**Hand-over note: harbour munitions visit**

The customer is a research group that clears old munitions from harbours. Divers now have to guess whether a buried-looking lump still holds explosive. They want a tethered underwater vehicle that lands over the object, looks into it with neutrons and reports to the boat. We would build about two a year, each to order.

They supply the sensor:
- neutron generator: 104 mm across, 300 mm long, 8 kg, with a side limb reaching 110 mm from its axis
- gamma detector: 83 mm across, 290 mm long, 2.9 kg
- controller and acquisition box: 7 kg together

The beam points 45° down and must swing 20° each way. The detector must be shadowed from the generator.

What they need:
- Work to 10 m in sea water, in currents to 0.3 m/s.
- Stand astride a 200 mm shell with about 50 mm to spare, on slopes to 10°, and hold still during a count.
- Any one support carries 1000 N, since it also stands on deck.
- Full change of standing height within 40 s.
- No neutrons on deck or above 2 m depth, even after a single fault.
- If power or link fails, it comes up by itself.
- The boat's supply is 300 V DC; the vehicle may draw 2.9 kW.
- It must fit a bay 1250 wide, 1600 long and 900 high, standing on deck. The crane takes 250 kg.
- A failed propulsion unit must be changed on deck without opening any dry space.

They also want to see ahead in murky water, and to watch the object while landing.

Price: they can fund about €80,000 of build cost per vehicle, without their sensor. Tooling has to pay for itself over very few units.

The designer's answer:

**What has to stand over the shell**

The sensor sets the layout. The generator lies across the bow end with its beam pointing down and aft; the detector stands upright behind it, over the shell. Between them goes a steel wedge 290 mm long, which puts about 300 mm of steel on the slanting line to the crystal. All of it needs one dry room with a thin window below.

My first idea for that room is a tube 450 mm across and 710 long. It carries pressure well, but displaces only 113 l and has no flat place for a window. The vehicle must float at around 200 kg, so foam would have to fill the gap. A welded flat-sided box fails outright: an unsupported 690 mm square panel of 5 mm plate sees 0.308 × 0.1 × 690² / 5² = 587 MPa at 10 m. I choose a rounded, flattened hull of over 160 l, in two halves of cast A356 with 5 mm walls. The price decides the process: both halves come from one sand-casting pattern, with flange and hatch seat cast in, and only faces, grooves and holes are machined. The pattern needs 3° of draft and generous edge radii. Six turned columns with jack screws hold the two hatch seats apart. I estimate 46 MPa in the shells, still to be tested.

The window is titanium grade 2, 4.76 mm thick, over a 200 × 400 opening: 0.5 × 0.1 × 200² / 4.76² = 88 MPa, against a yield near 275. Aluminium could be as strong, but a scratch in its paint would start a pit in a very thin wall. Film and plastic bushes keep the titanium off the aluminium seat.

**Legs**

Fixed skids tall enough for the shell would hold the sensor at one height on every slope. I use four legs, 896 mm apart across and 536 along. At 235 mm of stroke the window's frame is 54 mm above a 200 mm shell. A 10° slope asks for 92 mm more at the lowest foot, and about 50 mm because the ground rises under the window's corner: 377 mm. I take 500, so it can land high and then lower itself. Each further millimetre of stroke would add one to the height in the bay.

Electric screws would mean four more sealed motors, and threads working in silt. Hydraulic cylinders share one pump. With 63 mm bore, 4 bar gives 0.4 × 3117 = 1247 N; a 50 mm bore would give 785 N and miss the 1000. The pump's relief valve stands at 8 bar, so 4 bar remain for hoses, valves and seals. Four legs at 15 mm/s need 4 × 3117 × 15 mm³/s, or 11 l/min, and a full stroke takes 33 s. Pilot-operated checks lock each leg.

The rods are 22 mm stainless 316. With 1000 N on a leg that leans 10°, 174 N acts across the foot; 174 × 571 / 1038 gives 96 MPa at the bush, or about 140 if the load stands on the foot's far edge. The piston and bush are then less than 90 mm apart, which is the price of a short cylinder.

**Frame and thrusters**

A leg needs holding at two heights, so the frame is two rings of 33.7 × 3.2 aluminium tube, 350 mm apart, joined by eight posts. Decks on the lower ring carry the legs and steadies on the upper ring guide them. In steel the frame would weigh nearly three times its estimated 20 kg, and the vehicle would sink even with all its ballast left off. Nearly everything else on the frame is laser-cut 6061 plate, much of it notched or bored to fit the tube: no tooling, and those plates locate themselves for welding. The holes for hull, legs and side rails are drilled after welding.

The sensor fills the middle, so two large vertical thrusters have no place there. I use eight small ones: four for lift, two for surge, and one across each end. They are identical except for the propeller's hand. To push down, the lift thrusters blow upward, clear of the silt. At 50 N each, less 20 N of buoyancy, they press the feet down with 180 N.

Each thruster has a frameless 0.42 N m motor in a turned aluminium housing. I estimate 0.38 N m at 3000 rpm for 50 N, seals included: a thin margin that a tank test must confirm. Two lip seals run on a ground, chromed track, and wave washers load the bearings with 150 N against about 100 N of propeller pull in a reversal. Nozzles and propellers are printed PA12, because moulds for a nozzle and two hands of propeller would never pay at sixteen thrusters a year.

**Tilting the beam**

The generator hangs on two steel trunnions in 6004 bearings. Even if its 8 kg sat 30 mm off the axis, it would need 2.4 N m. A NEMA 17 stepper drives a 50:1 worm; for 6 N m at 35 per cent efficiency it gives 6 / 50 / 0.35 = 0.34 N m of its 0.55. The worm locks itself, so there is no brake. Pins in arc slots stop the swing about a degree past 20° each way.

**Power, cables and interlocks**

The 300 V feeds one converter for 48 V and one for 24 V, both bolted under the connector lid so that the sea cools them. Each drive is limited to 5.5 A, so with the pump's 4.2 A the 48 V side takes 48 A. Sixteen wet-mateable connectors and the tether's enter through the lid. Leg hoses and sensor cables are tied to a tray along each side, clear of the lift thrusters.

The beam runs through two relays in series. Each relay has its own pressure switch, key pole and watchdog, and both need a dry hull. The switches close at 3 m. Thrust has a separate loop, so the legs still work on deck. Alone, that loop would also wake the propellers, within reach of the crew. So each drive has a safe-torque-off input, which gets its 24 V only through a water switch. That switch is built into the depth probe on the frame, since all sixteen connectors are taken. A contactor for the drives would cost room in the hull, and the inrush could weld it if it closed with the 48 V on. Whether a salty film can hold the water switch closed on deck is to be tested.

**Building it and getting it level**

The frame is welded and drilled first, then takes ballast, valves, pump, end and surge thrusters, and legs. The sensor is built up on a chassis plate and lowered into the bottom shell; the hull is closed, tested under vacuum and let down into the frame. Last come the side rails, each with two lift thrusters, then trays, cables and hood. To change a thruster, the hood comes off and the plug is drawn at the lid. An end or surge thruster is then held by four M6 screws; a lift thruster comes out with its rail and its neighbour, after both their plugs and four M8 bolts. The hull stays shut.

Steel blocks and bars trim the vehicle about 2 kg light. Nine plates under the side bars can be added or shifted in 20 mm steps from outside, because castings never weigh quite what I calculate.

**Check against the brief**

- 10 m depth: window met by calculation; shells and seals to be tested.
- Shell and slope: met, 377 mm needed of 500.
- 0.3 m/s: a solid silhouette of 1.11 m² drags 51 N at a coefficient of 1, against 100 N nominal from a pair. The end thrusters face opposite ways, so one always works astern, and the sonar blocks part of the bow one's jet; to be tested, as is the feet's grip during a count.
- 1000 N per support: met standing still, since a locked leg holds until its relief valve opens at 12 bar, or 3.7 kN, and the rod's 140 MPa stay below a yield near 205. While moving it has 1247 N if hoses, valves and seals take no more than their 4 bar; to be tested.
- Height change in 40 s: 33 s by calculation; to be tested with cold oil.
- Beam swing: missed. Only the centre ray stays inside the window over the full 20° each way. At the shallow end it passes only 2 mm under the shield, and the window's after edge, 186 mm below the target and 450 behind it, lies just 2.5° above the ray, so the beam's upper part is clipped. The detector must stand higher, so that the shield's underside can rise out of the beam and still cover the crystal, and the window must reach further aft; how far follows from the beam's width, which the customer has to state, and it costs some gamma count and part of the 159 mm of length that the bay has left. The model that follows has neither the higher detector nor the longer window, and both must be in it before release. The shadowing is to be tested.
- No neutrons above 2 m: designed in, since two separate switches must both close, at 3 m; single faults to be tested. The switches must also be specified to reopen deeper than 2 m on the way up.
- Rises without power: to be tested in sea water. There is no variable ballast.
- 2.9 kW: not shown yet. (2314 + 240) / 0.9 = 2.8 kW, but the 0.9 is my guess; the converters' makers must guarantee at least 89 per cent, or the drives' limit must come down. Full power is for the water only, since the lid needs the sea's cooling.
- Bay: missed by a dead vehicle. With power it is met: 1110 wide, 1441 long, and 797 high on deck with the legs 60 mm out. They must be out, because the sonar hangs 26 mm below the skids and 30 below the drawn-in feet. A vehicle that died with its legs in can't put them out, and nobody should reach into it on the crane to open the valves' hand releases, so it would land on the sonar. The sonar must go up 40 in its clamp, and the vehicle then lands on the skids; still to be worked out is how the sonar sees past the clamp, and how much more of it may stand in the bow thruster's jet. The model that follows doesn't have the raised sonar, which must be in it before release. A vehicle that died with its legs out stands on them, locked, and beyond 163 mm of stroke it is too tall for the bay: 972 mm at the 235 of a landing. It must be propped before anyone opens the releases.
- 250 kg: my rated mass is 180 kg, a first budget; with all trim, oil and cables I expect about 213. To be weighed.
- Thruster change: met, the hull stays closed.
- View: a scanning sonar, camera and lamp look ahead; a second camera and lamp look under the window. Range in murky water to be tested.
- €80,000: not costed, nor is it shown that the casting pattern pays over so few units; both need prices before release. The shared pattern, laser-cut plate, printed nozzles and self-built thrusters serve it.

design.py (build123d, millimetres) builds the pieces and their assembly, and ends with product, the parts list, where each made piece names the folder of its shop programs. Its other words: bodies: what moves as one, the first standing still; joins: how the copies of a body hold; joints: a tree, each at 0 in the pose drawn; stops: copies that meet at the end of a range; couples: gears, screws, belts and cables; cables: drawn only; order: each copy with the way it comes from, and how far; show: about six seconds of the product at work; yearly: how many are made in a year; spec: the ratings, loads, sizes and flows of such a product; drives: what moves each axis; tools: tool points with their payload; balances: it walks, flies, swims or balances. Part 1 of 5:

FILE: design.py
"""Seabed inspection ROV with a tagged-neutron sensor. The bow points to -y."""
import functools
import math

from build123d import *


X, Y, Z = Vector(1, 0, 0), Vector(0, 1, 0), Vector(0, 0, 1)
UP = (Align.CENTER, Align.CENTER, Align.MIN)
DOWN = (Align.CENTER, Align.CENTER, Align.MAX)
SIDES = (1, -1)


def sin(a):
    return math.sin(math.radians(a))


def cos(a):
    return math.cos(math.radians(a))


def tan(a):
    return math.tan(math.radians(a))


def radial(a):
    return Vector(cos(a), sin(a), 0)


# ---- Holes. A table of them belongs to each piece.
PORT, FEED_PORT = 9.728, 13.157  # G1/8 and G1/4 pipe threads, ISO 228
PITCH = {3: 0.5, 4: 0.7, 5: 0.8, 6: 1.0, 8: 1.25, PORT: 0.907, 10: 1.5, 12: 1.75, FEED_PORT: 1.337}
FINE = 1.5  # pitch of the cable glands
CLEAR = {3: 3.4, 4: 4.5, 5: 5.5, 6: 6.6, 8: 9, 10: 11}
SINK = 13.6  # takes an ISO 10642 M6 head
POINT = 140  # carbide drills


def plain(at, along, d, depth, **more):
    return dict(at=Vector(at), along=along, d=d, depth=depth, **more)


def tapped(at, along, size, depth, drilled=None, pitch=None):
    pitch = pitch or PITCH[size]
    return plain(at, along, round(size - pitch + 0.01, 1), drilled or depth + 2 * pitch, tap=size, pitch=pitch, tap_depth=depth)


# ---- Stock
THIN, SHEET, PLATE, THICK = 4.76, 6.35, 9.53, 12.7
TUBE, TUBE_WALL = 33.7, 3.2
BOX, BOX_WALL, BOX_R = 30, 3, 4
VENT = 6  # every hollow of the frame floods and drains

# ---- Frame
LOW, RING_GAP = 110, 350
HIGH, MID = LOW + RING_GAP, LOW + RING_GAP / 2
BOW = 590  # half the length
SIDE, SHOULDER, CORNER_ANGLE, RING_BEND = 512, 300, 30, 100
FRONT = SIDE - (BOW - SHOULDER) * tan(CORNER_ANGLE)
RING_PATH = [(SIDE, 0), (SIDE, -SHOULDER), (FRONT, -BOW), (-FRONT, -BOW), (-SIDE, -SHOULDER), (-SIDE, 0)]
RING_HOLES = [plain((x, y, TUBE / 2), -Z, VENT, TUBE) for x, y in ((SIDE, -60), (0, -BOW), (-SIDE, -60))]
POST_X, POST_Y, POST_EAR = 208, 210, 9
POST_LEN = RING_GAP - 2 * POST_EAR
POST_HOLES = [plain((0, TUBE / 2, s * (POST_LEN / 2 - 25)), -Y, VENT, TUBE) for s in SIDES]
POST_BORE, POST_SLOT = TUBE + 0.3, 4  # the weld fills the play; a plate on two posts has a slot for one
LUG_X, LUG_AFT = 103, 148
LUG_SPAN = 2 * LUG_X - PLATE
LUG_EYE, LUG_EYE_D = (-42, 50), 16
LUG_OUTLINE = [(*LUG_EYE, 28), (-23, -6, 4), (LUG_AFT - 6, -22, 6), (LUG_AFT - 6, 50, 6)]
SKID_OUTLINE = [(-30, -10, 10), (35, -25, 59), (90, -44, 40), (LUG_AFT - 6, 26, 6)]
TIE_Y, TIE_Z = LUG_AFT - BOX / 2 - BOW, HIGH + 39
TETHER, SOCK_AT, SOCK_LEN, SOCK_EYE = 9, (18, 55, 9), 190, 6
GRIP_SLEEVE = (6.4, 10, BOX - BOX_WALL + 1)  # the tether grip's screw clamps the top wall through it
TIE_HOLES = [plain((0, 0, BOX / 2), -Z, CLEAR[6], BOX_WALL), plain((0, 0, -BOX / 2), Z, GRIP_SLEEVE[1] + 0.5, BOX_WALL)]
UPRIGHT_LEN = TIE_Z - BOX / 2 - (LOW - 10)
TAB_OUT, TAB_HIGH, TAB_HOLE = 272, 65, (250, 37)
UPPER_TAB_IN, LOWER_TAB_IN = 193, 218
TAB_FACE = -BOW - TUBE / 2 - SHEET
SKIRT_HIGH, SKIRT_LEAD, SKIRT_ANGLE = 51, 12, 48
SKIRT_START = FRONT - RING_BEND * tan((90 - CORNER_ANGLE) / 2)
FORK_EAR, FORK_GAP, ARM_TOP = 44, 22, 250
ARM_REACH, ARM_OUT = 128, 60
ARM_OUTLINE = [(-FORK_EAR, 0, 20), (ARM_REACH - 35, -ARM_OUT - 40, 8), (ARM_REACH + 27, -ARM_OUT - 40, 8), (ARM_REACH + 27, -ARM_OUT + 40, 8), (0, 0, 27)]
STIFFENER_LEN = 90
STIFFENER_HOLES = [plain((s * 22, BOX / 2, 0), -Y, 18, BOX) for s in SIDES]
LOOP_X, LOOP_ROD, LOOP_BEND = -135, 8, 16
LOOP_TOP = (TUBE + LOOP_ROD) / 2
LOOP_PATH = [(10, LOOP_TOP), (-82, LOOP_TOP), (-82, -52), (0, -52), (0, -TUBE / 2)]
RAIL_HIGH, RAIL_Z, RAIL_LEN = 56, 280, 383
RAIL_BOLT_Y, RAIL_BOLT_Z, RAIL_TAB_W = 177, (-15, 15), 32
RAIL_TAB_END = POST_Y - math.sqrt(TUBE ** 2 - PLATE ** 2) / 2
BRACKET_TOP, BRACKET_W, BRACKET_T, BRACKET_ROOT = 232, 28, 15.88, 45  # the arm stands clear of the cast shell and the leg's sensor, and widens to its weld
RING_ANODE, RING_ANODE_Y, ANODE_BOLT, ANODE_EAR = (62, 44), 30, 23.5, 7
RING_TIES, TIED_CABLE = (62, 177), TUBE / 2 + 3.4  # from the corner along the right bow; they hold the camera's cable
TIE_EYE, POST_TIE_Z, POST_TIE_OUT, TAB_TIE_Z = 3.4, 385, 25.5, 56  # the camera's cable on the right bow post, the probe's on the left lower tab
# Steel levels the vehicle, sets its weight 36 under its lift and leaves it 2 kg light in the sea, so that it comes up without power.
# Each trim plate weighs 0.9 kg in the water; both stacks moved by one hole tilt the vehicle 1.2 degrees
BOW_TRIM, NOSE_TRIM, SIDE_TRIM, TRIM_PLATE, TRIM_PLATES = (95, 90, 65), (190, 60, 100), (570, 30, 12), (240, 90, 6), (4, 5)  # one plate less on the sonar's side
TRIM_X, BOW_TRIM_AT, BOW_TRIM_PITCH, NOSE_TRIM_Y, NOSE_TRIM_BOLTS = 360, (68, -8), 44, -335, (-45, 45)
TRIM_STEP, TRIM_AT, TRIM_PLATE_BOLTS = 20, -280, (60, 100)
TRIM_ROW = [TRIM_AT + TRIM_PLATE_BOLTS[0] + k * TRIM_STEP for k in range(-1, 12)]

# ---- Thrusters: z runs from the tail to the nozzle's exit
MOTOR_D, MOTOR_BORE = 56, 50.05
TAIL_D, TAIL_LEN, SPIGOT_END, SPIGOT_D = 50, 45, 66, 49.95
ROTOR_BORE = 26
STATOR_SEAT, FRONT_BEARING, NOSE_D, NOSE_END = 114, 120, 40, 170
B6001, B608, B6004, B6900 = (12, 28, 8), (8, 22, 7), (20, 42, 12), (10, 22, 6)
LIP_SEAL, LIP_SEALS = (12, 22, 7), 2  # DIN 3760, in tandem, with grease between them
SEAL_SEAT = NOSE_END - LIP_SEALS * LIP_SEAL[2]
FIT = 0.004  # each ball bearing's inner ring is this tight on the radius, and its outer ring slides
WAVE_WASHER, WAVE_HIGH, WAVES, WAVE_STACK = (22, 27.6, 0.3), 1.4, 3, 3  # nested to this height they hold the rotor on the tail bearing with 150 N, also against the pull astern
BEARING_END = FRONT_BEARING + B6001[2] + WAVE_HIGH
LEAD_IN = 15  # degrees, wherever an O-ring enters a bore
MOUTH_BORE, MOUTH_END = 51.5, 53  # the tail seal passes the screw holes free
CHAMBER_D, NECK_D = 22, 16
HOUSING_OUT = [(MOTOR_D / 2 - 0.5, TAIL_LEN), (MOTOR_D / 2, TAIL_LEN + 0.5), (MOTOR_D / 2, 122), (NOSE_D / 2, 140), (NOSE_D / 2, NOSE_END - 0.7), (NOSE_D / 2 - 0.7, NOSE_END)]
HOUSING_IN = [(MOUTH_BORE / 2 + 0.3, TAIL_LEN), (MOUTH_BORE / 2, TAIL_LEN + 0.8), (MOUTH_BORE / 2, MOUTH_END), (MOTOR_BORE / 2, MOUTH_END + (MOUTH_BORE - MOTOR_BORE) / 2 / tan(LEAD_IN)),
              (MOTOR_BORE / 2, STATOR_SEAT), (24.2, STATOR_SEAT), (24.2, FRONT_BEARING),
              (B6001[1] / 2 + 0.5, FRONT_BEARING), (B6001[1] / 2, FRONT_BEARING + 0.5), (B6001[1] / 2, BEARING_END), (CHAMBER_D / 2, BEARING_END)]
CHAMBER_END = BEARING_END + 2
HOUSING_NECK = [(CHAMBER_D / 2, CHAMBER_END), (NECK_D / 2, CHAMBER_END + (CHAMBER_D - NECK_D) / 2 / tan(POINT / 2))]
HOUSING_SEAT = [(NECK_D / 2, SEAL_SEAT), (LIP_SEAL[1] / 2, SEAL_SEAT), (LIP_SEAL[1] / 2, NOSE_END - 0.8), (LIP_SEAL[1] / 2 + 0.3, NOSE_END)]
STRUTS, STRUT_Z, TAIL_SCREW_Z = (60, 180, 300), 150, 50
HOUSING_HOLES = [*(plain(radial(a) * MOTOR_D / 2 + Z * TAIL_SCREW_Z, -radial(a), CLEAR[3], 5) for a in STRUTS),
                 *(tapped(radial(a) * NOSE_D / 2 + Z * STRUT_Z, -radial(a), 4, 7.5) for a in STRUTS)]
# The bearing disc slides into the stator's bore and closes the motor; the wave washers seat it on the tail cap, and a pin keeps it from turning
DISC_D, DISC_T, PILOT_D = MOTOR_BORE - 0.04, 11, MOUTH_BORE - 0.15
DISC_Z, DISC_END = SPIGOT_END, SPIGOT_END + DISC_T
DISC_PIN, DISC_PIN_AT = (2, 14), radial(STRUTS[0]) * 22.2
TAIL_OUT = [(TAIL_D / 2 - 12, 0), (TAIL_D / 2, 0, 10), (TAIL_D / 2, TAIL_LEN - 9), (MOTOR_D / 2, TAIL_LEN - 6), (MOTOR_D / 2, TAIL_LEN),
            (PILOT_D / 2, TAIL_LEN), (PILOT_D / 2, MOUTH_END - 0.3), (SPIGOT_D / 2, MOUTH_END + 1), (SPIGOT_D / 2, SPIGOT_END - 1.5), (SPIGOT_D / 2 - 0.5, SPIGOT_END)]
TAIL_ROOM, TAIL_FLOOR, TAIL_MOUTH = 30, 8, 40
TAIL_IN = [(TAIL_ROOM / 2, SPIGOT_END - 12), (TAIL_MOUTH / 2, SPIGOT_END)]
TAIL_RING, TAIL_GROOVE = (47, 2), (57, 2.7, 47)  # groove: start, width, root diameter
GLAND_Z, GLAND_FLAT, GLAND_FLAT_W, GLAND_STUD = 23, 22.5, 20, 8
TAIL_GLAND = [tapped((0, GLAND_FLAT, GLAND_Z), -Y, 12, 12, 15, FINE)]
TAIL_HOLES = [*(tapped(radial(a) * PILOT_D / 2 + Z * TAIL_SCREW_Z, -radial(a), 3, 7) for a in STRUTS), plain(DISC_PIN_AT + Z * SPIGOT_END, -Z, DISC_PIN[0] + 0.5, 4, pointed=True)]
DISC_OUT = [(DISC_D / 2 - 0.3, 0), (DISC_D / 2, 0.3), (DISC_D / 2, DISC_T - 0.7), (DISC_D / 2 - 0.5, DISC_T)]
DISC_BORE, DISC_FLOOR = 17, 1.5
DISC_IN = [(DISC_BORE / 2, DISC_T - B608[2]), (B608[1] / 2, DISC_T - B608[2]), (B608[1] / 2, DISC_T - 0.5), (B608[1] / 2 + 0.5, DISC_T)]
# Phases and Hall cores each have a plug. It passes through the disc, where a slit bush then grips the leads,
# and meets the cable's socket in the tail cap, so that all slack lies behind the disc. Both sockets pass the gland's hole
LEAD_WAY, LEAD_WAYS, LEAD_HOLE, MOTOR_LEAD, BUSH_SQUEEZE = 18, (170, 350), 11, 2.4, 0.4
DISC_HOLES = [plain(radial(a) * LEAD_WAY + Z * DISC_T, -Z, LEAD_HOLE, DISC_T) for a in LEAD_WAYS]
DISC_PIN_HOLE = [plain(DISC_PIN_AT + Z * DISC_T, -Z, DISC_PIN[0] - 0.15, DISC_T, ream=DISC_PIN[0])]
PHASE_PLUG, HALL_PLUG, MOTOR_PLUG, MOTOR_SOCKET, PLUG_NOSE = 10, 7, 8, 12, 5
SOCKET_WAY, SOCKET_Z, SOCKET_PAD = 7, 31, 8
HUB_Z, HUB_END, HUB_BORE, PIN_D, PIN_LEN = 174, 212.5, 10, 3, 16
# The nut draws its washer tight on the shaft's end shoulder; the hub lies between that washer and the shim, and takes none of the clamp
HUB_SHIM, HUB_WASHER = (10, 16, 1), (6.4, 12, 1.6)
HUB_SEAT, NUT_Z = HUB_Z - HUB_SHIM[2], HUB_END + HUB_WASHER[2]
TRACK_D, TRACK_CHROME = 11.94, 0.025  # the seals' track is plunge-ground and hard-chromed to 12 h11
PIN_Z, SHAFT_END = HUB_Z + 4, NUT_Z + 6
ROTOR_END, TAIL_BEARING = STATOR_SEAT + 2, DISC_END - B608[2]
SHAFT_OUT = [(B608[0] / 2 - 0.5, TAIL_BEARING - 1), (B608[0] / 2 + FIT, TAIL_BEARING - 0.5), (B608[0] / 2 + FIT, DISC_END), (5.75, DISC_END), (5.75, DISC_END + 5),
             (ROTOR_BORE / 2 - 0.6, ROTOR_END - 19), (ROTOR_BORE / 2 - 0.02, ROTOR_END - 18), (ROTOR_BORE / 2 - 0.02, ROTOR_END), (14.5, ROTOR_END), (14.5, ROTOR_END + 2),
             (7.75, ROTOR_END + 2), (7.75, FRONT_BEARING), (B6001[0] / 2 + FIT, FRONT_BEARING), (B6001[0] / 2 + FIT, CHAMBER_END),
             (TRACK_D / 2, CHAMBER_END + 1), (TRACK_D / 2, HUB_SEAT - 1.2), (TRACK_D / 2 - 0.3, HUB_SEAT),
             (HUB_BORE / 2 - 0.05, HUB_SEAT), (HUB_BORE / 2 - 0.05, HUB_END - 0.3), (HUB_BORE / 2 - 0.35, HUB_END), (3, HUB_END), (3, SHAFT_END - 0.7), (2.3, SHAFT_END)]
SHAFT_RELIEF = (HUB_END, 1.5, 4.6)
SHAFT_HOLES = [plain((HUB_BORE / 2, 0, PIN_Z), -X, PIN_D - 0.2, HUB_BORE, ream=PIN_D)]
INLET, EXIT, NOZZLE_R, THROAT_R, STRUT_SEAT = 130, 220, 70.5, 56.5, 64
SEAM_Z = 184
PROP_R, PROP_PITCH, BLADES, BLADE_Z, BLADE_EDGE = 55.5, 58, 3, 191, 0.5
BLADE_ROWS = [(12, 22, 5.5), (25, 21, 4.2), (40, 18, 2.9), (57, 11, 1.5)]  # radius, chord, thickness
SADDLE_W, SADDLE_LEN, SADDLE_HIGH, SADDLE_Z, SPLIT = 92, 40, 53, 80, 0.6
CAP_EAR, CAP_CROWN = 18, 35
SADDLE_BOLTS = [(a * (SADDLE_W / 2 - 8), b * 12) for a in SIDES for b in SIDES]
SADDLE_HOLES = [plain((x, -SPLIT, SADDLE_LEN / 2 + z), -Y, CLEAR[6], SADDLE_HIGH - SPLIT) for x, z in SADDLE_BOLTS]
CAP_HOLES = [plain((x, CAP_EAR, SADDLE_LEN / 2 + z), -Y, CLEAR[6], CAP_EAR - SPLIT) for x, z in SADDLE_BOLTS]
LIFT_Y, SURGE_X, SURGE_Y = 112, 335, 465

# ---- Legs: z = 0 is the gland's underside, the ports look to -y
LEG_X, LEG_Y, DECK = 448, 268, LOW + PLATE / 2
BORE, LEG_OD, ROD, STROKE = 63, 70, 22, 500  # ISO 3320 bore and rod
SQUARE, ROUND, TIE_PITCH, TIE_D = 75, 98, 56.5, 8
TIES = [(a * TIE_PITCH / 2, b * TIE_PITCH / 2) for a in SIDES for b in SIDES]
GLAND_H, CAP_H, LEG_SPIGOT, PISTON_H = 50, 30, 12, 36
PISTON_Z = GLAND_H + LEG_SPIGOT + STROKE
LEG_TUBE = STROKE + PISTON_H + 2 * LEG_SPIGOT
LEG_TOP = GLAND_H + LEG_TUBE + CAP_H
END_RING, PISTON_RING, U_CUP = (59, 2.5), (56, 4), (ROD, 30, 5)
OIL_ROOM, BUSH_TOP, BUSH_NOSE, BUSH_FLANGE = 36, 24, (36, 20), (42, 3)
TUBE_LEAD = 3
TUBE_MOUTH = BORE / 2 + TUBE_LEAD * tan(LEAD_IN)
LEG_TUBE_IN = [(TUBE_MOUTH, 0), (BORE / 2, TUBE_LEAD), (BORE / 2, LEG_TUBE - TUBE_LEAD), (TUBE_MOUTH, LEG_TUBE)]
GLAND_PORT_Z, CAP_PORT_Z = 41, 11


def leg_end(high):
    top = high + LEG_SPIGOT
    return [(ROUND / 2 - 0.5, 0), (ROUND / 2, 0.5), (ROUND / 2, high), (BORE / 2 - 0.05, high), (BORE / 2 - 0.05, top - 1.5), (BORE / 2 - 0.6, top)]


def leg_end_groove(high):
    return (high + 4, 3.3, END_RING[0])


GLAND_IN = [(BUSH_FLANGE[0] / 2 + 0.1, 0), (BUSH_FLANGE[0] / 2 + 0.1, BUSH_FLANGE[1]), (U_CUP[1] / 2 + 0.6, BUSH_FLANGE[1]), (U_CUP[1] / 2, BUSH_FLANGE[1] + 1.6),
            (U_CUP[1] / 2, BUSH_TOP + 6), (ROD / 2 + 0.25, BUSH_TOP + 6)]
GLAND_ROOM = [(ROD / 2 + 0.25, BUSH_TOP + 10), (OIL_ROOM / 2, BUSH_TOP + 10), (OIL_ROOM / 2, GLAND_H + LEG_SPIGOT)]
GLAND_HOLES = [*(tapped((x, y, GLAND_H), -Z, TIE_D, 18) for x, y in TIES), *(tapped((x, y, 0), Z, 8, 18) for x, y in TIES)]
GLAND_PORT = [tapped((0, -SQUARE / 2, GLAND_PORT_Z), Y, PORT, 11, 21)]
CAP_FLOOR = 8
LEG_CAP_HOLES = [plain((x, y, CAP_H), -Z, 8.5, CAP_H) for x, y in TIES]
LEG_CAP_PORT = [tapped((0, -SQUARE / 2, CAP_H - CAP_PORT_Z), Y, PORT, 11, 21)]
BUSH_OUT = [(BUSH_NOSE[0] / 2 - 0.7, -BUSH_NOSE[1]), (BUSH_NOSE[0] / 2, 0.7 - BUSH_NOSE[1]), (BUSH_NOSE[0] / 2, 0), (BUSH_FLANGE[0] / 2, 0), (BUSH_FLANGE[0] / 2, BUSH_FLANGE[1]),
            (U_CUP[1] / 2 - 0.04, BUSH_FLANGE[1]), (U_CUP[1] / 2 - 0.04, BUSH_TOP - 1), (U_CUP[1] / 2 - 0.4, BUSH_TOP)]
BUSH_BORE, WIPER_Z, WIPER_LIP = ROD + 0.15, 1.5 - BUSH_NOSE[1], U_CUP[1] - 1.5  # acetal swells in the sea; the wiper snaps in behind the lip
BUSH_IN = [(WIPER_LIP / 2, -BUSH_NOSE[1]), (WIPER_LIP / 2, WIPER_Z + U_CUP[2]), (BUSH_BORE / 2, WIPER_Z + U_CUP[2]), (BUSH_BORE / 2, BUSH_TOP)]
ROD_END, STUD, ROD_PILOT, ROD_D = -47, 18, 3, ROD - 0.05
ROD_TOP = PISTON_Z + ROD_PILOT
FLATS, FLATS_LEN, ROD_NECK = 18, 12, 21  # spanner flats to ISO 6020-2, on a neck that passes the seals
ROD_OUT = [(ROD_NECK / 2 - 0.8, ROD_END), (ROD_NECK / 2, ROD_END + 2), (ROD_NECK / 2, ROD_END + FLATS_LEN + 1), (ROD_D / 2, ROD_END + FLATS_LEN + 3),
           (ROD_D / 2, ROD_TOP - 0.5), (ROD_D / 2 - 0.5, ROD_TOP), (6, ROD_TOP), (6, ROD_TOP + STUD - 1.2), (4.8, ROD_TOP + STUD)]
ROD_RELIEF = (ROD_TOP, 4, 9.4)
ROD_HOLES = [tapped((0, 0, ROD_END), Z, 12, STUD + 3)]
PISTON_OUT = [(BORE / 2 - 0.8, 0), (BORE / 2 - 0.2, 1.5), (BORE / 2 - 0.2, PISTON_H - 0.5), (BORE / 2 - 0.7, PISTON_H)]
GUIDE_GROOVE, SEAL_GROOVE, MAGNET_GROOVE = (3.5, 9.8, 60), (16.5, 5.2, PISTON_RING[0]), (25, 6.2, 55)
PISTON_HOLES = [tapped((0, 0, ROD_PILOT), Z, 12, STUD + 3)]
PISTON_PINS = [plain((s * 20, 0, PISTON_H), -Z, 5, 6, pointed=True) for s in SIDES]  # for a pin spanner
FOOT_D, FOOT_H = 90, 38
FOOT_OUT = [(FOOT_D / 2 - 1.5, 0), (FOOT_D / 2, 1.5), (FOOT_D / 2, 5), (20, 14), (11, 16, 5), (11, FOOT_H - 0.5), (10.5, FOOT_H), (6, FOOT_H), (6, FOOT_H + STUD - 1.2), (4.8, FOOT_H + STUD)]
FOOT_RELIEF = (FOOT_H, 4, 9.4)
TIE_Z0, TIE_THREAD = GLAND_H - 15, 22
TIE_LEN = LEG_TOP + 12 - TIE_Z0
TIE_OUT = [(TIE_D / 2 - 0.9, 0), (TIE_D / 2, 0.9), (TIE_D / 2, TIE_LEN - 0.9), (TIE_D / 2 - 0.9, TIE_LEN)]
COLLAR_H, COLLAR_BOLT = 18, 60
LEG_FLOAT = 5.5  # a leg may stand so far off in its steady: 2 for the welded frame, and 3.1 for half a degree in the deck
STEADY_HOLES = [plain((0, s * COLLAR_BOLT, PLATE / 2), -Z, CLEAR[6], PLATE) for s in SIDES]
DECK_HOLES = [*(plain((x, y, PLATE / 2), -Z, CLEAR[8], PLATE) for x, y in TIES), plain((TRIM_X - LEG_X, 0, PLATE / 2), -Z, CLEAR[10], PLATE)]
STRIP_W, STRIP_T = 14, 4  # stroke sensor
TIE_BANDS = (125, 244, 503)
LEG_EDGE = SIDE - TUBE / 2 - LEG_X
LEG_KNEE = LEG_Y - SHOULDER + TUBE / 2 * tan(CORNER_ANGLE / 2)
LEG_SEAM = [(LEG_EDGE, 34), (LEG_EDGE, LEG_KNEE, RING_BEND - TUBE / 2), (LEG_EDGE - 56 * sin(CORNER_ANGLE), LEG_KNEE - 56 * cos(CORNER_ANGLE))]

# ---- Hull: z = 0 is the joint. It is rated for 10 m of water, where the shells carry 46 MPa at most
HULL_W, HULL_HIGH, HULL_EDGE, HULL_FRONT, BOW_R = 750, 200, 125, 380, 200
HULL_AFT, STERN_R, STERN_FLAT, QUARTER = 305, 140, 110, (176, 122)  # it narrows aft, round the drives
HULL_ROUNDS = [(HULL_W / 2 - BOW_R, BOW_R - HULL_FRONT, BOW_R), (*QUARTER, STERN_R), (STERN_FLAT / 2, HULL_AFT - STERN_R, STERN_R)]
SNOUT_W, SNOUT_FRONT, SNOUT_HIGH, SNOUT_R, SNOUT_EDGE = 290, 405, 190, 85, 65
PLINTH_W, PLINTH_LEN, PLINTH_HIGH, PLINTH_R, PLINTH_EDGE = 390, 590, 210, 115, 45
HULL_WALL, DRAFT, CAST_R, FLANGE, FLANGE_T, BOLT_LINE = 5, 3, 4, 24, 10, 15
HULL_SCREWS, CREASE, SPOT_FACE = 34, 20, (19.05, 1.5)
JOINT_CORD, JOINT_GROOVE, JOINT_LINE = 5.33, (7.2, 4.2), 3.5
JOINT_PLAY = (JOINT_GROOVE[0] - JOINT_CORD) / 2  # the sea presses the cord to the inner wall
BOW_MOUNT, STERN_MOUNT = (round(x + math.sqrt((r + BOLT_LINE) ** 2 - (POST_Y - abs(y)) ** 2)) for x, y, r in HULL_ROUNDS[:2])
MOUNTS = [(s * x, y) for x, y in ((BOW_MOUNT, -POST_Y), (STERN_MOUNT, POST_Y)) for s in SIDES]
MOUNT_T = FLANGE_T - SPOT_FACE[1]
PAD_H, PAD_BORE = MID - MOUNT_T - BRACKET_TOP, CLEAR[8]
PAD_OUT = [(8.5, 0), (9, 0.5), (9, PAD_H - 0.5), (8.5, PAD_H)]

# ---- Hatches: the window below, the lid above, each on a seat that is cast with its shell
HATCH_W, HATCH_LEN, HATCH_R = 200, 400, 20  # the clear opening
SEAT_RIM, SEAT_TOP, SEAT_UNDER = 35, PLINTH_HIGH + 14, PLINTH_HIGH - 8
HATCH_CORD, HATCH_GROOVE, HATCH_SEAL, HATCH_BOLT_LINE = 3.53, (4.8, 2.75), 11, 24
HATCH_BOLTS = [*((s * (HATCH_W / 2 + HATCH_BOLT_LINE), (k - 3.5) * 52) for s in SIDES for k in range(8)),
               *(((k - 1.5) * 56, s * (HATCH_LEN / 2 + HATCH_BOLT_LINE)) for s in SIDES for k in range(4))]
PILLARS, PILLAR_H = [(s * (HATCH_W / 2 + 8), y) for s in SIDES for y in (-150, 0, 150)], 35
SEAT_HOLES = [tapped((x, y, SEAT_TOP), -Z, 6, 15, 16.5) for x, y in HATCH_BOLTS]  # blind, outside the O-ring
CEILING = SEAT_UNDER - SPOT_FACE[1]  # as cast; it is spot-faced for the pillars and the jack screws
PILLAR_FACES = [plain((x, y, CEILING), Z, *SPOT_FACE) for x, y in PILLARS]
SEAT_PILLARS = [tapped((x, y, SEAT_UNDER), Z, 6, 11.5, 13) for x, y in PILLARS]
WINDOW_T = THIN  # 88 MPa at 10 m
LINER_T, WINDOW_BUSH = 0.5, (6.2, 8.8, 4.5)  # film and four bushes keep the titanium off the aluminium and the screws
WINDOW_BUSHES = [HATCH_BOLTS[k] for k in (0, 7, 8, 15)]
WINDOW_RING_HOLES = [plain((x, y, SHEET), -Z, CLEAR[6], SHEET, countersink=SINK) for x, y in HATCH_BOLTS]
LID_Z = MID + SEAT_TOP
LID_TOP = LID_Z + THICK
LID_ROW = 8
PENETRATORS = [(s * 82, -64 + 32 * k) for s in SIDES for k in range(LID_ROW)]
# Each connector stands in a plain hole: it is held with its key toward the hood's arch while its back nut draws the face seal tight
BULKHEAD, TETHER_BULKHEAD = dict(thread=12, flats=17, neck=14), dict(thread=16, flats=22, neck=18)
BULKHEAD_HOLE, TETHER_HOLE = 12.2, 16.5
BULKHEAD_STUD, BULKHEAD_H, PLUG_SEAT, PLUG_TAIL, PLUG_Z = 24, 22, 9, 24, 40
NECK_H, PLUG_GRIP, STRAIGHT_PLUG = 16, BULKHEAD_H - PLUG_SEAT, 44  # the same neck on the pump and the valve driver, and its straight plug
TETHER_AT, TEST_PLUG_AT, DEPTH_SWITCH_AT = (0, 164), (-91, -189), (-50, 168)
LID_EARTH, CHASSIS_EARTH, LID_BOND, LUG_T = (45, 172), (112, 188), (-56, 222), 0.8
HOOD_W, HOOD_TIP, HOOD_FRONT, HOOD_KNEE, HOOD_AFT = 236, 90, 212, 80, 195
HOOD_HIGH, HOOD_CHIN, HOOD_SLOPE, HOOD_DRAFT, HOOD_EDGE, HOOD_WALL, HOOD_BRIM = 168, 40, 48, 4, 18, 3, 16
HOOD_SCREWS = [*((s * x, y) for s in SIDES for x, y in ((117, -100), (84, HOOD_AFT + 9))), (0, -HOOD_FRONT - 9)]
# The cables leave by arches that are open to the brim, so the hood lifts off them. The sea comes in there, rises over the warm lid and leaves at the top
ARCH_HIGH, ARCH_DEEP = 50, 50
ARCH_Y, ARCH_LEN = (PENETRATORS[0][1] + PENETRATORS[-1][1]) / 2, PENETRATORS[-1][1] - PENETRATORS[0][1] + 18
ARCHES = [*((s * (HOOD_W / 2 + 3), ARCH_Y, ARCH_DEEP, ARCH_LEN) for s in SIDES), (0, HOOD_AFT + 3, 24, ARCH_DEEP)]
HOOD_HOLES = [plain((0, y, HOOD_HIGH), -Z, 14, HOOD_WALL + 2) for y in (-40, 40, 120)]
# Cased units: width, length and height, the middle, the screws' pitch across and along, and the keyed sockets with the way they face
MAIN_SUPPLY = dict(size=(110, 124, 40), at=(0, 66), pitch=(90, 140), sockets=[((0, 0, 40), Z), ((0, -45, 40), Z), ((30, 0, 40), Z), ((-30, 0, 40), Z), ((45, -45, 40), Z)])
SENSOR_SUPPLY = dict(size=(110, 60, 25), at=(0, -62), pitch=(90, 76), sockets=[((30, 0, 25), Z), ((-30, 0, 25), Z)])
CONTACTOR = dict(size=(50, 44, 55), at=(0, -152), pitch=(30, 60), sockets=[((-12, 10, 55), Z), ((12, 10, 55), Z), ((-12, -10, 55), Z), ((12, -10, 55), Z)])
CONTROLLER = dict(size=(120, 180, 140), at=(-190, -45), pitch=(100, 196), sockets=[((60, y, 110), X) for y in (-40, 70)])
ACQUISITION = dict(size=(120, 164, 110), at=(190, -29), pitch=(100, 180), sockets=[((-60, y, 85), -X) for y in (-70, -46, 4, 54)])
# The computer stands at the stern, 490 from the target and in the shield's shadow
COMPUTER = dict(size=(60, 150, 40), at=(0, 238), turn=-90, pitch=(0, 166), sockets=[((x, s * 75, 22), Y * s) for s in SIDES for x in (-16, 16)])
ATTITUDE = dict(size=(30, 40, 22), at=(-235, -215), pitch=(0, 56), sockets=[((0, 0, 22), Z)])
DRIVES = [dict(size=(24, 76, 60), at=(s * (140 + 28 * k), 125), pitch=(0, 92), sockets=[((0, y, 60), Z) for y in (24, 0, -24)]) for s in SIDES for k in range(4)]
SOCKET_D, SOCKET_H = 13, 10
EAR_T = 3


def ears(unit):
    across, along = unit["pitch"]
    return [Vector(a * across / 2, b * along / 2) for a in (SIDES if across else (0,)) for b in SIDES]


def feet(unit):
    return [(round(p.X, 1), round(p.Y, 1)) for p in (Vector(unit["at"]) + ear.rotate(Axis.Z, unit.get("turn", 0)) for ear in ears(unit))]


LID_FEET = [p for unit in (MAIN_SUPPLY, SENSOR_SUPPLY, CONTACTOR) for p in feet(unit)]
LID_HOLES = [*(plain((x, y, THICK), -Z, CLEAR[6], THICK, countersink=SINK) for x, y in HATCH_BOLTS),
             *(plain((x, y, THICK), -Z, BULKHEAD_HOLE, THICK) for x, y in [*PENETRATORS, DEPTH_SWITCH_AT]), plain((*TETHER_AT, THICK), -Z, TETHER_HOLE, THICK),
             tapped((*TEST_PLUG_AT, THICK), -Z, PORT, THICK, THICK), *(tapped((x, y, THICK), -Z, 4, 8.3) for x, y in [*HOOD_SCREWS, LID_BOND])]
LID_UNDER = [tapped((x, y, 0), Z, 4, 8.3) for x, y in [*LID_FEET, LID_EARTH]]

# ---- Sensor
PILLAR_Z = MID - SEAT_UNDER
CHASSIS_Z = PILLAR_Z + PILLAR_H
FLOOR = CHASSIS_Z + SHEET
CHASSIS_HALF, WELL = [(270, -312, 115), (270, 30, 60), (238, 181, 14), (125, 205, 20), (93, 271, 12)], (150, 410)
# At 10 m the sea presses the two hatches together; six columns over the pillars take 15 kN of it, none more than 3.5.
# Their jack screws are run up to the upper seat through the open hatch, and locked
COLUMN_D, COLUMN_STUD, JACK_ROOM = 16, 16, 20
COLUMN_H = MID + SEAT_UNDER - JACK_ROOM - FLOOR
COLUMN_OUT = [(2.4, -COLUMN_STUD), (3, 0.6 - COLUMN_STUD), (3, 0), (COLUMN_D / 2, 0), (COLUMN_D / 2, COLUMN_H - 0.5), (COLUMN_D / 2 - 0.5, COLUMN_H)]
COLUMN_RELIEF = (-2.5, 2.5, 4.6)
COLUMN_TAP = [tapped((0, 0, COLUMN_H), -Z, 8, 24)]
COLUMN_HOLES = [plain((COLUMN_D / 2, 0, COLUMN_H - 40), -X, 5, COLUMN_D)]  # for a tommy bar
TARGET_Y, TARGET_Z, BEAM, TILT = -250, 235, 45, 20
GENERATOR_D, GENERATOR_LEN, GENERATOR_PCD, GENERATOR_PILOT = 104, 300, 56, 30
SHIELD_W, SHIELD_LEN, SHIELD_Y = 101.6, 290, TARGET_Y + GENERATOR_D / 2 + 6
SHIELD_END = SHIELD_Y + SHIELD_LEN  # 300 along the line from the target to the crystal
SHIELD_OUTLINE = [(SHIELD_Y, 210), (SHIELD_END, 86), (SHIELD_END, 246), (SHIELD_Y, 258)]  # at the shallow end its underside clears only the beam's centre ray, by 2, and clips what lies above
SHIELD_BOLTS, SHIELD_BOLT_Z = (-70, 40), 200
# Two like clamps hold the detector by its crystal's can, between their ledges.
# The halves close on each other, so the sponge is squeezed 30 per cent (0.1 MPa) however tight the screws are
DETECTOR_GAP, DETECTOR_Z, DETECTOR_LEN, CAN_D, MULTIPLIER_D = 50, 82, 290, 83, 56
DETECTOR_Y = SHIELD_END + DETECTOR_GAP
SPONGE_T, SPONGE_W, CUSHION_T, LEDGE_D, LEDGE_T = 4, 25, 3, 75, 4
CLAMP_W, CLAMP_H, CLAMP_BORE, CLAMP_WALL, CLAMP_EAR, CLAMP_FOOT = 124, 40, CAN_D + 2 * 0.7 * SPONGE_T, 5, 26, 10
CLAMP_Z, CLAMP_SPAN, CLAMP_BOLT, CLAMP_SCREW = DETECTOR_Z - CUSHION_T - LEDGE_T, 117, (36, 28), 54
CLAMP_FACES = [plain((s * CLAMP_BOLT[0], 0, CLAMP_BOLT[1]), -Y, 11, DETECTOR_GAP - CLAMP_FOOT) for s in SIDES]
CLAMP_FEET = [plain(face["at"] - Y * face["depth"], -Y, CLEAR[6], CLAMP_FOOT) for face in CLAMP_FACES]
CLAMP_TAPS = [tapped((s * CLAMP_SCREW, 0, CLAMP_H / 2), -Y, 5, 12) for s in SIDES]
CLAMP_CAP_HOLES = [plain(tap["at"] + Y * CLAMP_EAR, -Y, CLEAR[5], CLAMP_EAR) for tap in CLAMP_TAPS]
SHIELD_HOLES = [*(plain((y, SHIELD_BOLT_Z, SHIELD_W), -Z, CLEAR[10], SHIELD_W) for y in SHIELD_BOLTS),
                *(tapped((SHIELD_END, CLAMP_Z + z, SHIELD_W / 2 + s * CLAMP_BOLT[0]), -X, 6, 13) for s in SIDES for z in (CLAMP_BOLT[1], CLAMP_SPAN - CLAMP_BOLT[1]))]
CHEEK_Y, CHEEK_LEN, CHEEK_HIGH, CHEEK_FOOT, CHEEK_BEND = sum(SHIELD_BOLTS) / 2, 160, SHIELD_BOLT_Z - FLOOR + 22, 47, 6
CHEEK_BOLTS = [(37, s * 60) for s in SIDES]
PEDESTAL_X, PEDESTAL_T, PEDESTAL_W, PEDESTAL_H, PEDESTAL_TOP = 168, 16, 92, TARGET_Z - FLOOR, 40
PEDESTAL_BORE, PEDESTAL_FEET = 36, (-30, 30)
STOP_R, STOP_D, STOP_LEN, STOP_SLOT, STOP_DEPTH = 28, 6, 24, 7, 7
STUB_D, TRUNNION_FLANGE = 15, (70, 8)
JOURNAL_Z = PEDESTAL_X - GENERATOR_LEN / 2
STUB_Z = JOURNAL_Z + PEDESTAL_T + 0.5
WHEEL_LEN, WHEEL_FACE, WHEEL_HUB = 28, 14, 30
STUB_END = STUB_Z + WHEEL_LEN - 0.5
TRUNNION_OUT = [(GENERATOR_PILOT / 2 - 0.5, -2.5), (GENERATOR_PILOT / 2 - 0.025, -2), (GENERATOR_PILOT / 2 - 0.025, 0), (TRUNNION_FLANGE[0] / 2, 0), (TRUNNION_FLANGE[0] / 2, TRUNNION_FLANGE[1]),
                (12.5, TRUNNION_FLANGE[1]), (12.5, JOURNAL_Z), (B6004[0] / 2 + FIT, JOURNAL_Z), (B6004[0] / 2 + FIT, STUB_Z - 0.5), (B6004[0] / 2 - 0.5, STUB_Z),
                (STUB_D / 2 - 0.015, STUB_Z), (STUB_D / 2 - 0.015, STUB_END - 0.5), (STUB_D / 2 - 0.5, STUB_END)]
TRUNNION_BOLTS = [radial(45 + 90 * k) * GENERATOR_PCD / 2 for k in range(4)]
TRUNNION_HOLES = [*(plain(p, Z, CLEAR[5], TRUNNION_FLANGE[1]) for p in TRUNNION_BOLTS), plain((0, STOP_R, 0), Z, STOP_D - 0.2, TRUNNION_FLANGE[1], ream=STOP_D)]
TRUNNION_TAP = [tapped((0, 0, STUB_END), -Z, 5, 10)]
KEY_W, KEY_LEN, KEY_DEPTH, KEY_Z = 5, 16, 3, STUB_Z + 11
MODULE, TEETH, WORM_PITCH_D, BACKLASH, PRESSURE = 1.5, 50, 18, 0.12, 20
LEAD_ANGLE = math.degrees(math.asin(MODULE / WORM_PITCH_D))  # under 5 degrees: it locks itself
WHEEL_PITCH_D = MODULE * TEETH / cos(LEAD_ANGLE)
LEAD = math.pi * WHEEL_PITCH_D / TEETH
WORM_DROP, WORM_OUT_X = (WHEEL_PITCH_D + WORM_PITCH_D) / 2, STUB_Z - JOURNAL_Z - PEDESTAL_T + WHEEL_LEN - WHEEL_FACE / 2
WHEEL_OUT = [(WHEEL_HUB / 2 - 0.5, 0), (WHEEL_HUB / 2, 0.5), (WHEEL_HUB / 2, WHEEL_LEN - WHEEL_FACE), (WHEEL_PITCH_D / 2 + MODULE, WHEEL_LEN - WHEEL_FACE), (WHEEL_PITCH_D / 2 + MODULE, WHEEL_LEN)]
WHEEL_KEYWAY = STUB_D / 2 + 2.3
WORM_TIP_R, WORM_ROOT_R = WORM_PITCH_D / 2 + MODULE, WORM_PITCH_D / 2 - 1.25 * MODULE
WORM_ROOT_W = LEAD / 2 + BACKLASH - 2.5 * MODULE * tan(PRESSURE)
WORM_THREAD, WORM_NECK_R, WORM_STUB, WORM_FLAT, WORM_END = 12, 6.8, 8, (3.5, 9), 56
BLOCK_IN, BLOCK_T, BLOCK_W, BLOCK_BORE = 35, 11, 42, 19
BLOCK_FOOT, BLOCK_EAR, BLOCK_BOLT, BLOCK_DOWEL = 80, 8, 28.5, 35.5  # two dowels set each block's place
WORM_SHOULDER = BLOCK_IN - 0.1
JOURNAL_END = WORM_SHOULDER + B6900[2] + 1
WORM_HALF = [(WORM_TIP_R, WORM_THREAD), (WORM_NECK_R, WORM_THREAD), (WORM_NECK_R, WORM_SHOULDER),
             (B6900[0] / 2 + FIT, WORM_SHOULDER), (B6900[0] / 2 + FIT, JOURNAL_END - 0.5), (B6900[0] / 2 - 0.5, JOURNAL_END)]
WORM_DRIVEN = [*WORM_HALF, (WORM_STUB / 2 - 0.015, JOURNAL_END), (WORM_STUB / 2 - 0.015, WORM_END - 0.4), (WORM_STUB / 2 - 0.4, WORM_END)]
NEMA_PITCH, NEMA_SHAFT, NEMA_FLAT, NEMA_SPACER = 31, 5, 2, (3.2, 7, 35)  # NEMA 17 face
NEMA_BOLTS = [(a * NEMA_PITCH / 2, b * NEMA_PITCH / 2) for a in SIDES for b in SIDES]
COUPLING_D, COUPLING_LEN, COUPLING_Z = 20, 24, WORM_END - WORM_FLAT[1]
COUPLING_HOLES = [tapped((0, COUPLING_D / 2, z), -Y, 4, COUPLING_D / 2, COUPLING_D / 2) for z in (4.5, COUPLING_LEN - 4.5)]
BLOCK_HOLES = [plain((x, y, 0), Z, CLEAR[3], BLOCK_T) for x, y in NEMA_BOLTS]
BLOCK_CROSS = [*(plain((BLOCK_EAR - WORM_OUT_X, s * BLOCK_BOLT, BLOCK_T / 2), -X, CLEAR[4], BLOCK_EAR) for s in SIDES),
               *(plain((BLOCK_EAR - WORM_OUT_X, s * BLOCK_DOWEL, BLOCK_T / 2), -X, PIN_D - 0.2, BLOCK_EAR, ream=PIN_D) for s in SIDES)]
BLOCK_SCREWS, BLOCK_DOWELS = ([(a * (BLOCK_IN + BLOCK_T / 2), b * y - WORM_DROP) for a in SIDES for b in SIDES] for y in (BLOCK_BOLT, BLOCK_DOWEL))
READER_BOLTS = [(s * 14, -37.57) for s in SIDES]
PEDESTAL_HOLES = [*(tapped((x, y, PEDESTAL_T), -Z, 4, 10) for x, y in BLOCK_SCREWS), *(tapped((x, y, PEDESTAL_T), -Z, 3, 7) for x, y in READER_BOLTS),
                  *(plain((x, y, PEDESTAL_T), -Z, PIN_D - 0.2, PEDESTAL_T, ream=PIN_D) for x, y in BLOCK_DOWELS)]
PEDESTAL_TAPS = [tapped((x, -PEDESTAL_H, PEDESTAL_T / 2), Y, 6, 16) for x in PEDESTAL_FEET]
CHASSIS_FEET = [p for unit in (CONTROLLER, ACQUISITION, COMPUTER, ATTITUDE, *DRIVES) for p in feet(unit)]
CHEEK_FEET = [(s * (SHIELD_W / 2 + x), CHEEK_Y + y) for s in SIDES for x, y in CHEEK_BOLTS]
PEDESTAL_SCREWS = [(s * (PEDESTAL_X + PEDESTAL_T / 2), TARGET_Y + y) for s in SIDES for y in PEDESTAL_FEET]
CHASSIS_HOLES = [*(tapped((x, y, SHEET), -Z, 4, SHEET, SHEET) for x, y in [*CHASSIS_FEET, CHASSIS_EARTH]), *(tapped((x, y, SHEET), -Z, 6, SHEET, SHEET) for x, y in CHEEK_FEET)]
BOARD_W, BOARD_LEN, BOARD_T, BOARD_POST = 110, 160, 1.6, 10
BOARD_HOLES = [(a * (BOARD_W / 2 - 5), y) for a in SIDES for y in (5 - BOARD_LEN / 2, 0, BOARD_LEN / 2 - 5)]
POWER_IN, PUMP_SIGNAL, POWER_OUTS = (-28, 0), (-24, -73), [(30, 16 * k) for k in range(-4, 5)]  # the pump, then the eight drives
CONTROL_PLUGS = {name: (s * 36, 18 * k - 63) for s, names in (
    (-1, ("supply", "contactor", "generator", "computer", "acquisition", "sonar", "lamp", "probe")),
    (1, ("stepper", "encoder", "attitude", "leak", "camera", "hydraulics", "stern camera", "stern lamp"))) for k, name in enumerate(names)}
CONTROL_PLUGS |= {"key": (36, 1), "depth switch": (36, -35), "pump": (-36, -35)}

# ---- Hydraulic unit
PUMP_Y, PUMP_D, PUMP_ENDS, PUMP_DROP = 432, 88, (-165, 245), 50  # 1.1 l of reservoir for the rods' 0.76 l
PUMP_PORT_X, BARB, HOSE_WAY_X = 80, 17, 192
ELBOW, FEED_ELBOW = dict(thread=PORT, stud=8, body=11, hose=6, bore=4, reach=22.5), dict(thread=FEED_PORT, stud=10, body=15, hose=8, bore=6.3, reach=27)
PUMP_BOLTS = [(a * 135, b * 20) for a in SIDES for b in SIDES]
MANIFOLD_Y, MANIFOLD = 505, (200, 60, 40)
VALVES, VALVE_SIZE, VALVE_BOLTS = (-69, -23, 23, 69), (40, 58, 32), [(14, 24), (-14, -24)]
COIL_Y, COIL_H, COIL_BOOT = 14, 36, 6
GALLERY_Y, GALLERY_Z, WORK_X, WORK_Z, OIL_WAY, MANIFOLD_BOLTS = 14, 28, 9, 11, 5, (-46, 46)
MANIFOLD_TOP = [*(plain((x, s * GALLERY_Y, MANIFOLD[2]), -Z, OIL_WAY, MANIFOLD[2] - GALLERY_Z) for x in VALVES for s in SIDES),
                *(plain((x + s * WORK_X, 0, MANIFOLD[2]), -Z, OIL_WAY, MANIFOLD[2] - WORK_Z) for x in VALVES for s in SIDES),
                *(tapped((x + u, v, MANIFOLD[2]), -Z, 4, 9.5) for x in VALVES for u, v in VALVE_BOLTS)]
PORT_RING, PORT_SEAT = (6, 1.5), (9, 1.15)  # each port's O-ring is squeezed 23 per cent
PORT_SEATS = [plain(hole["at"], -Z, *PORT_SEAT) for hole in MANIFOLD_TOP if "tap" not in hole]
MANIFOLD_UNDER = [tapped((x, 0, 0), Z, 6, 12.5) for x in MANIFOLD_BOLTS]
GALLERIES = [tapped((a * MANIFOLD[0] / 2, b * GALLERY_Y, GALLERY_Z), X * -a, FEED_PORT, 12, MANIFOLD[0] / 2 + 1) for a in SIDES for b in SIDES]
WORK_PORTS = [tapped((x + s * WORK_X, s * MANIFOLD[1] / 2, WORK_Z), Y * -s, PORT, 11, MANIFOLD[1] / 2 + 3) | {"pointed": True} for x in VALVES for s in SIDES]
VALVE_DRIVER = dict(size=(56, 170, 28), at=(0, 428), turn=90, pitch=(36, 186), sockets=[])
# Its sockets, from its middle: one before each valve, and a forward row for the four stroke sensors with the hull's cable between them
DRIVER_SOCKETS = [*((x, 14) for x in VALVES), *((34 * k, -14) for k in range(-2, 3))]
SHELF_HOLES = [tapped((x, y, PLATE), -Z, 4, PLATE, PLATE) for x, y in feet(VALVE_DRIVER)]

# ---- Hose trays: along each side over the lift thrusters, then slanting in to the valves
FEED_HOSE, HOSE, POWER, CABLE, WIRE, THIN_WIRE = 13, 11, 8, 6.5, 4.5, 3
TRAY_X, TRAY_FRONT, TRAY_KNEE, TRAY_TURN, TRAY_TAIL = 360, -250, 310, 45, 215
TRAY_Z = HIGH + PLATE / 2
TRAY_TOP = TRAY_Z + THIN
# Lanes and edges are measured outboard from the tray's line; the stern leg's lines join on the tail
SIDE_LANES = {"bow sensor": (-11, CABLE), "bow gland": (-2, HOSE), "bow cap": (9.5, HOSE)}
TAIL_LANES = {"stern sensor": (-18, CABLE), **SIDE_LANES, "stern gland": (22, HOSE), "stern cap": (33.5, HOSE)}
SIDE_EDGES, TAIL_EDGES, TAIL_WIDENS = (-15, 15), (-22, 39), (25, 50)
SIDE_TIES, TAIL_TIES = [94 * (k - 2.5) for k in range(6)], (65, 125, 185)
TRAY_BOLT, TRAY_EAR, TRAY_POST_AT, TRAY_POST_D = (415, 206), 9, (-33, 204), 16
GROMMET_X, GROMMET_Y, GROMMET_HOLE, GROMMET_LIP = 389, 12, 11, (15, 2)  # the lift thrusters' cables are laid in from the edge
TRAY_BEND = Location((TRAY_X, TRAY_KNEE), TRAY_TURN)
TRAY_POST = tuple(round(v, 1) for v in (TRAY_BEND * Pos(*TRAY_POST_AT)).position)[:2]
TRAY_SCREWS = [(TRAY_BOLT[0], -TRAY_BOLT[1]), TRAY_BOLT, TRAY_POST]
TRAY_POST_H = TRAY_Z - ARM_TOP
TRAY_POST_OUT = [(TRAY_POST_D / 2 - 0.5, 0), (TRAY_POST_D / 2, 0.5), (TRAY_POST_D / 2, TRAY_POST_H - 0.5), (TRAY_POST_D / 2 - 0.5, TRAY_POST_H)]
TRAY_POST_TAPS = [tapped((0, 0, 0), Z, 6, 18), tapped((0, 0, TRAY_POST_H), -Z, 6, 18)]
STEADY_TAP = [tapped((TRAY_BOLT[0] - LEG_X, LEG_Y - TRAY_BOLT[1], PLATE / 2), -Z, 6, PLATE, PLATE)]

# ---- Outside sensors
SONAR_X, SONAR_Y, SONAR_D, SONAR_FOOT, SONAR_BODY, SONAR_TOP = 211, -668, 89, 80, 243, 264
SONAR_BAND_Z, SONAR_BAND_H, SONAR_EAR, SONAR_EARS, SONAR_SLIT = 137, 19, 55, 19, 5  # the slit closes the bore by 1.6
SONAR_HEAD_D, CASE_SCREW = 70, (6, 2)
SONAR_HEAD_SCREWS = [plain(radial(a) * SONAR_HEAD_D / 2 + Z * (SONAR_FOOT - 26), -radial(a), *CASE_SCREW) for a in (40, 160, 280)]
SONAR_BODY_SCREWS = [plain(radial(a) * SONAR_D / 2 + Z * z, -radial(a), *CASE_SCREW) for a in (50, 170, 290) for z in (SONAR_FOOT + 8, SONAR_BODY - 8)]

SONAR_SCREWS = SONAR_HEAD_SCREWS + SONAR_BODY_SCREWS
CAMERA_D, CAMERA_LEN, CAMERA_Z, CAMERA_OUT, CAMERA_TURN, LAMP_TURN = 46, 114, 276, 96, 21, 140
GLASS_D, GLASS_T, GLASS_SEAT, GLASS_Z, GLASS_TURN, OUTLET_Z = 16, 3, 18, 14, 120, 11  # the glass is in the can's side, so far round from the cable
# A second camera and lamp on the stern ring look forward under the window, at the object and the feet
LANDING_X, LANDING_BANDS, LANDING_DIP, LANDING_AT = (24, 114), (36, 66), 10, radial(210) * (TUBE + CAMERA_D) / 2
TWIN_H, TWIN_Z, TWIN_WAIST = 43, 328, 20
TWIN_EAR, POST_BOLT, CAN_BOLT = 8, 28, CAMERA_OUT + 33
POST_HUMP = [(18, TWIN_WAIST, 8.5), (10, 25, 10), (-10, 25, 10), (-18, TWIN_WAIST, 8.5), (-POST_BOLT - TWIN_EAR, TWIN_WAIST, 2), (-POST_BOLT - TWIN_EAR, SPLIT)]
CAN_HUMP = [(CAN_BOLT + TWIN_EAR, TWIN_WAIST, 2), (CAMERA_OUT + 24, TWIN_WAIST, 8.5), (CAMERA_OUT + 13, 30, 10), (CAMERA_OUT - 13, 30, 10), (CAMERA_OUT - 24, TWIN_WAIST, 8.5)]
POST_CAP_HOLES = [plain((a * POST_BOLT, TWIN_WAIST, TWIN_H / 2 + b * 11), -Y, CLEAR[6], TWIN_WAIST - SPLIT) for a in SIDES for b in SIDES]
TWIN_HOLES = POST_CAP_HOLES + [plain((CAN_BOLT, TWIN_WAIST, TWIN_H / 2 + b * 11), -Y, CLEAR[6], 2 * TWIN_WAIST) for b in SIDES]
PROBE_D, PROBE_X, PROBE_LEN, PROBE_ANGLE = 24, -40, 100, 225
PROBE_AT = radial(PROBE_ANGLE) * (TUBE + PROBE_D) / 2


# ================================================================ Sketches and features
def outline(points, plane=Plane.XY):
    """A polygon; a third number rounds its corner."""
    with BuildSketch(plane) as sketch:
        with BuildLine():
            Polyline(*[p[:2] for p in points], close=True)
        make_face()
        for x, y, r in (p for p in points if len(p) > 2):
            fillet(sketch.vertices().sort_by_distance((x, y, 0))[0], r)
    return sketch.sketch


def section(outside, inside=None):
    """Half the section of a turned piece, from radii and heights that both run upward."""
    inside = inside or [(0, outside[0][1]), (0, outside[-1][1])]
    return outline(outside + inside[::-1], Plane.XZ)


def groove(start, width, root, rim=60):
    return outline([(root / 2, start), (rim, start), (rim, start + width), (root / 2, start + width)], Plane.XZ)


def belt(circles, grow=0):
    """The taut outline round circles (x, y, r) that are listed anticlockwise."""
    rounds = [(Vector(x, y), r + grow) for x, y, r in circles]
    pairs = list(zip(rounds, rounds[1:] + rounds[:1]))
    ways = [math.degrees(math.atan2((b - a).Y, (b - a).X) - math.acos((r - q) / (b - a).length)) for (a, r), (b, q) in pairs]
    with BuildSketch() as sketch:
        with BuildLine():
            for ((a, r), (b, q)), before, way in zip(pairs, ways[-1:] + ways, ways):
                CenterArc(a, r, before, (way - before) % 360)
                Line(a + radial(way) * r, b + radial(way) * q)
        make_face()
    return sketch.sketch


def drill(holes):
    """Cuts a table of holes into the piece being built; threads stand at their major diameter."""
    for hole in holes:
        r = hole.get("ream", hole["d"]) / 2
        with Locations(Plane(hole["at"], z_dir=hole["along"])):
            Cylinder(r, hole["depth"], align=UP, mode=Mode.SUBTRACT)
            if "tap" in hole:
                Cylinder(hole["tap"] / 2, hole["tap_depth"], align=UP, mode=Mode.SUBTRACT)
            if "pointed" in hole:
                with Locations((0, 0, hole["depth"])):
                    Cone(r, 0, r / tan(POINT / 2), align=UP, mode=Mode.SUBTRACT)
            if "countersink" in hole:
                Cone(hole["countersink"] / 2, r, hole["countersink"] / 2 - r, align=UP, mode=Mode.SUBTRACT)


def pierce(d, places):
    """Round holes in the sketch being drawn."""
    with Locations(*places):
        Circle(d / 2, mode=Mode.SUBTRACT)
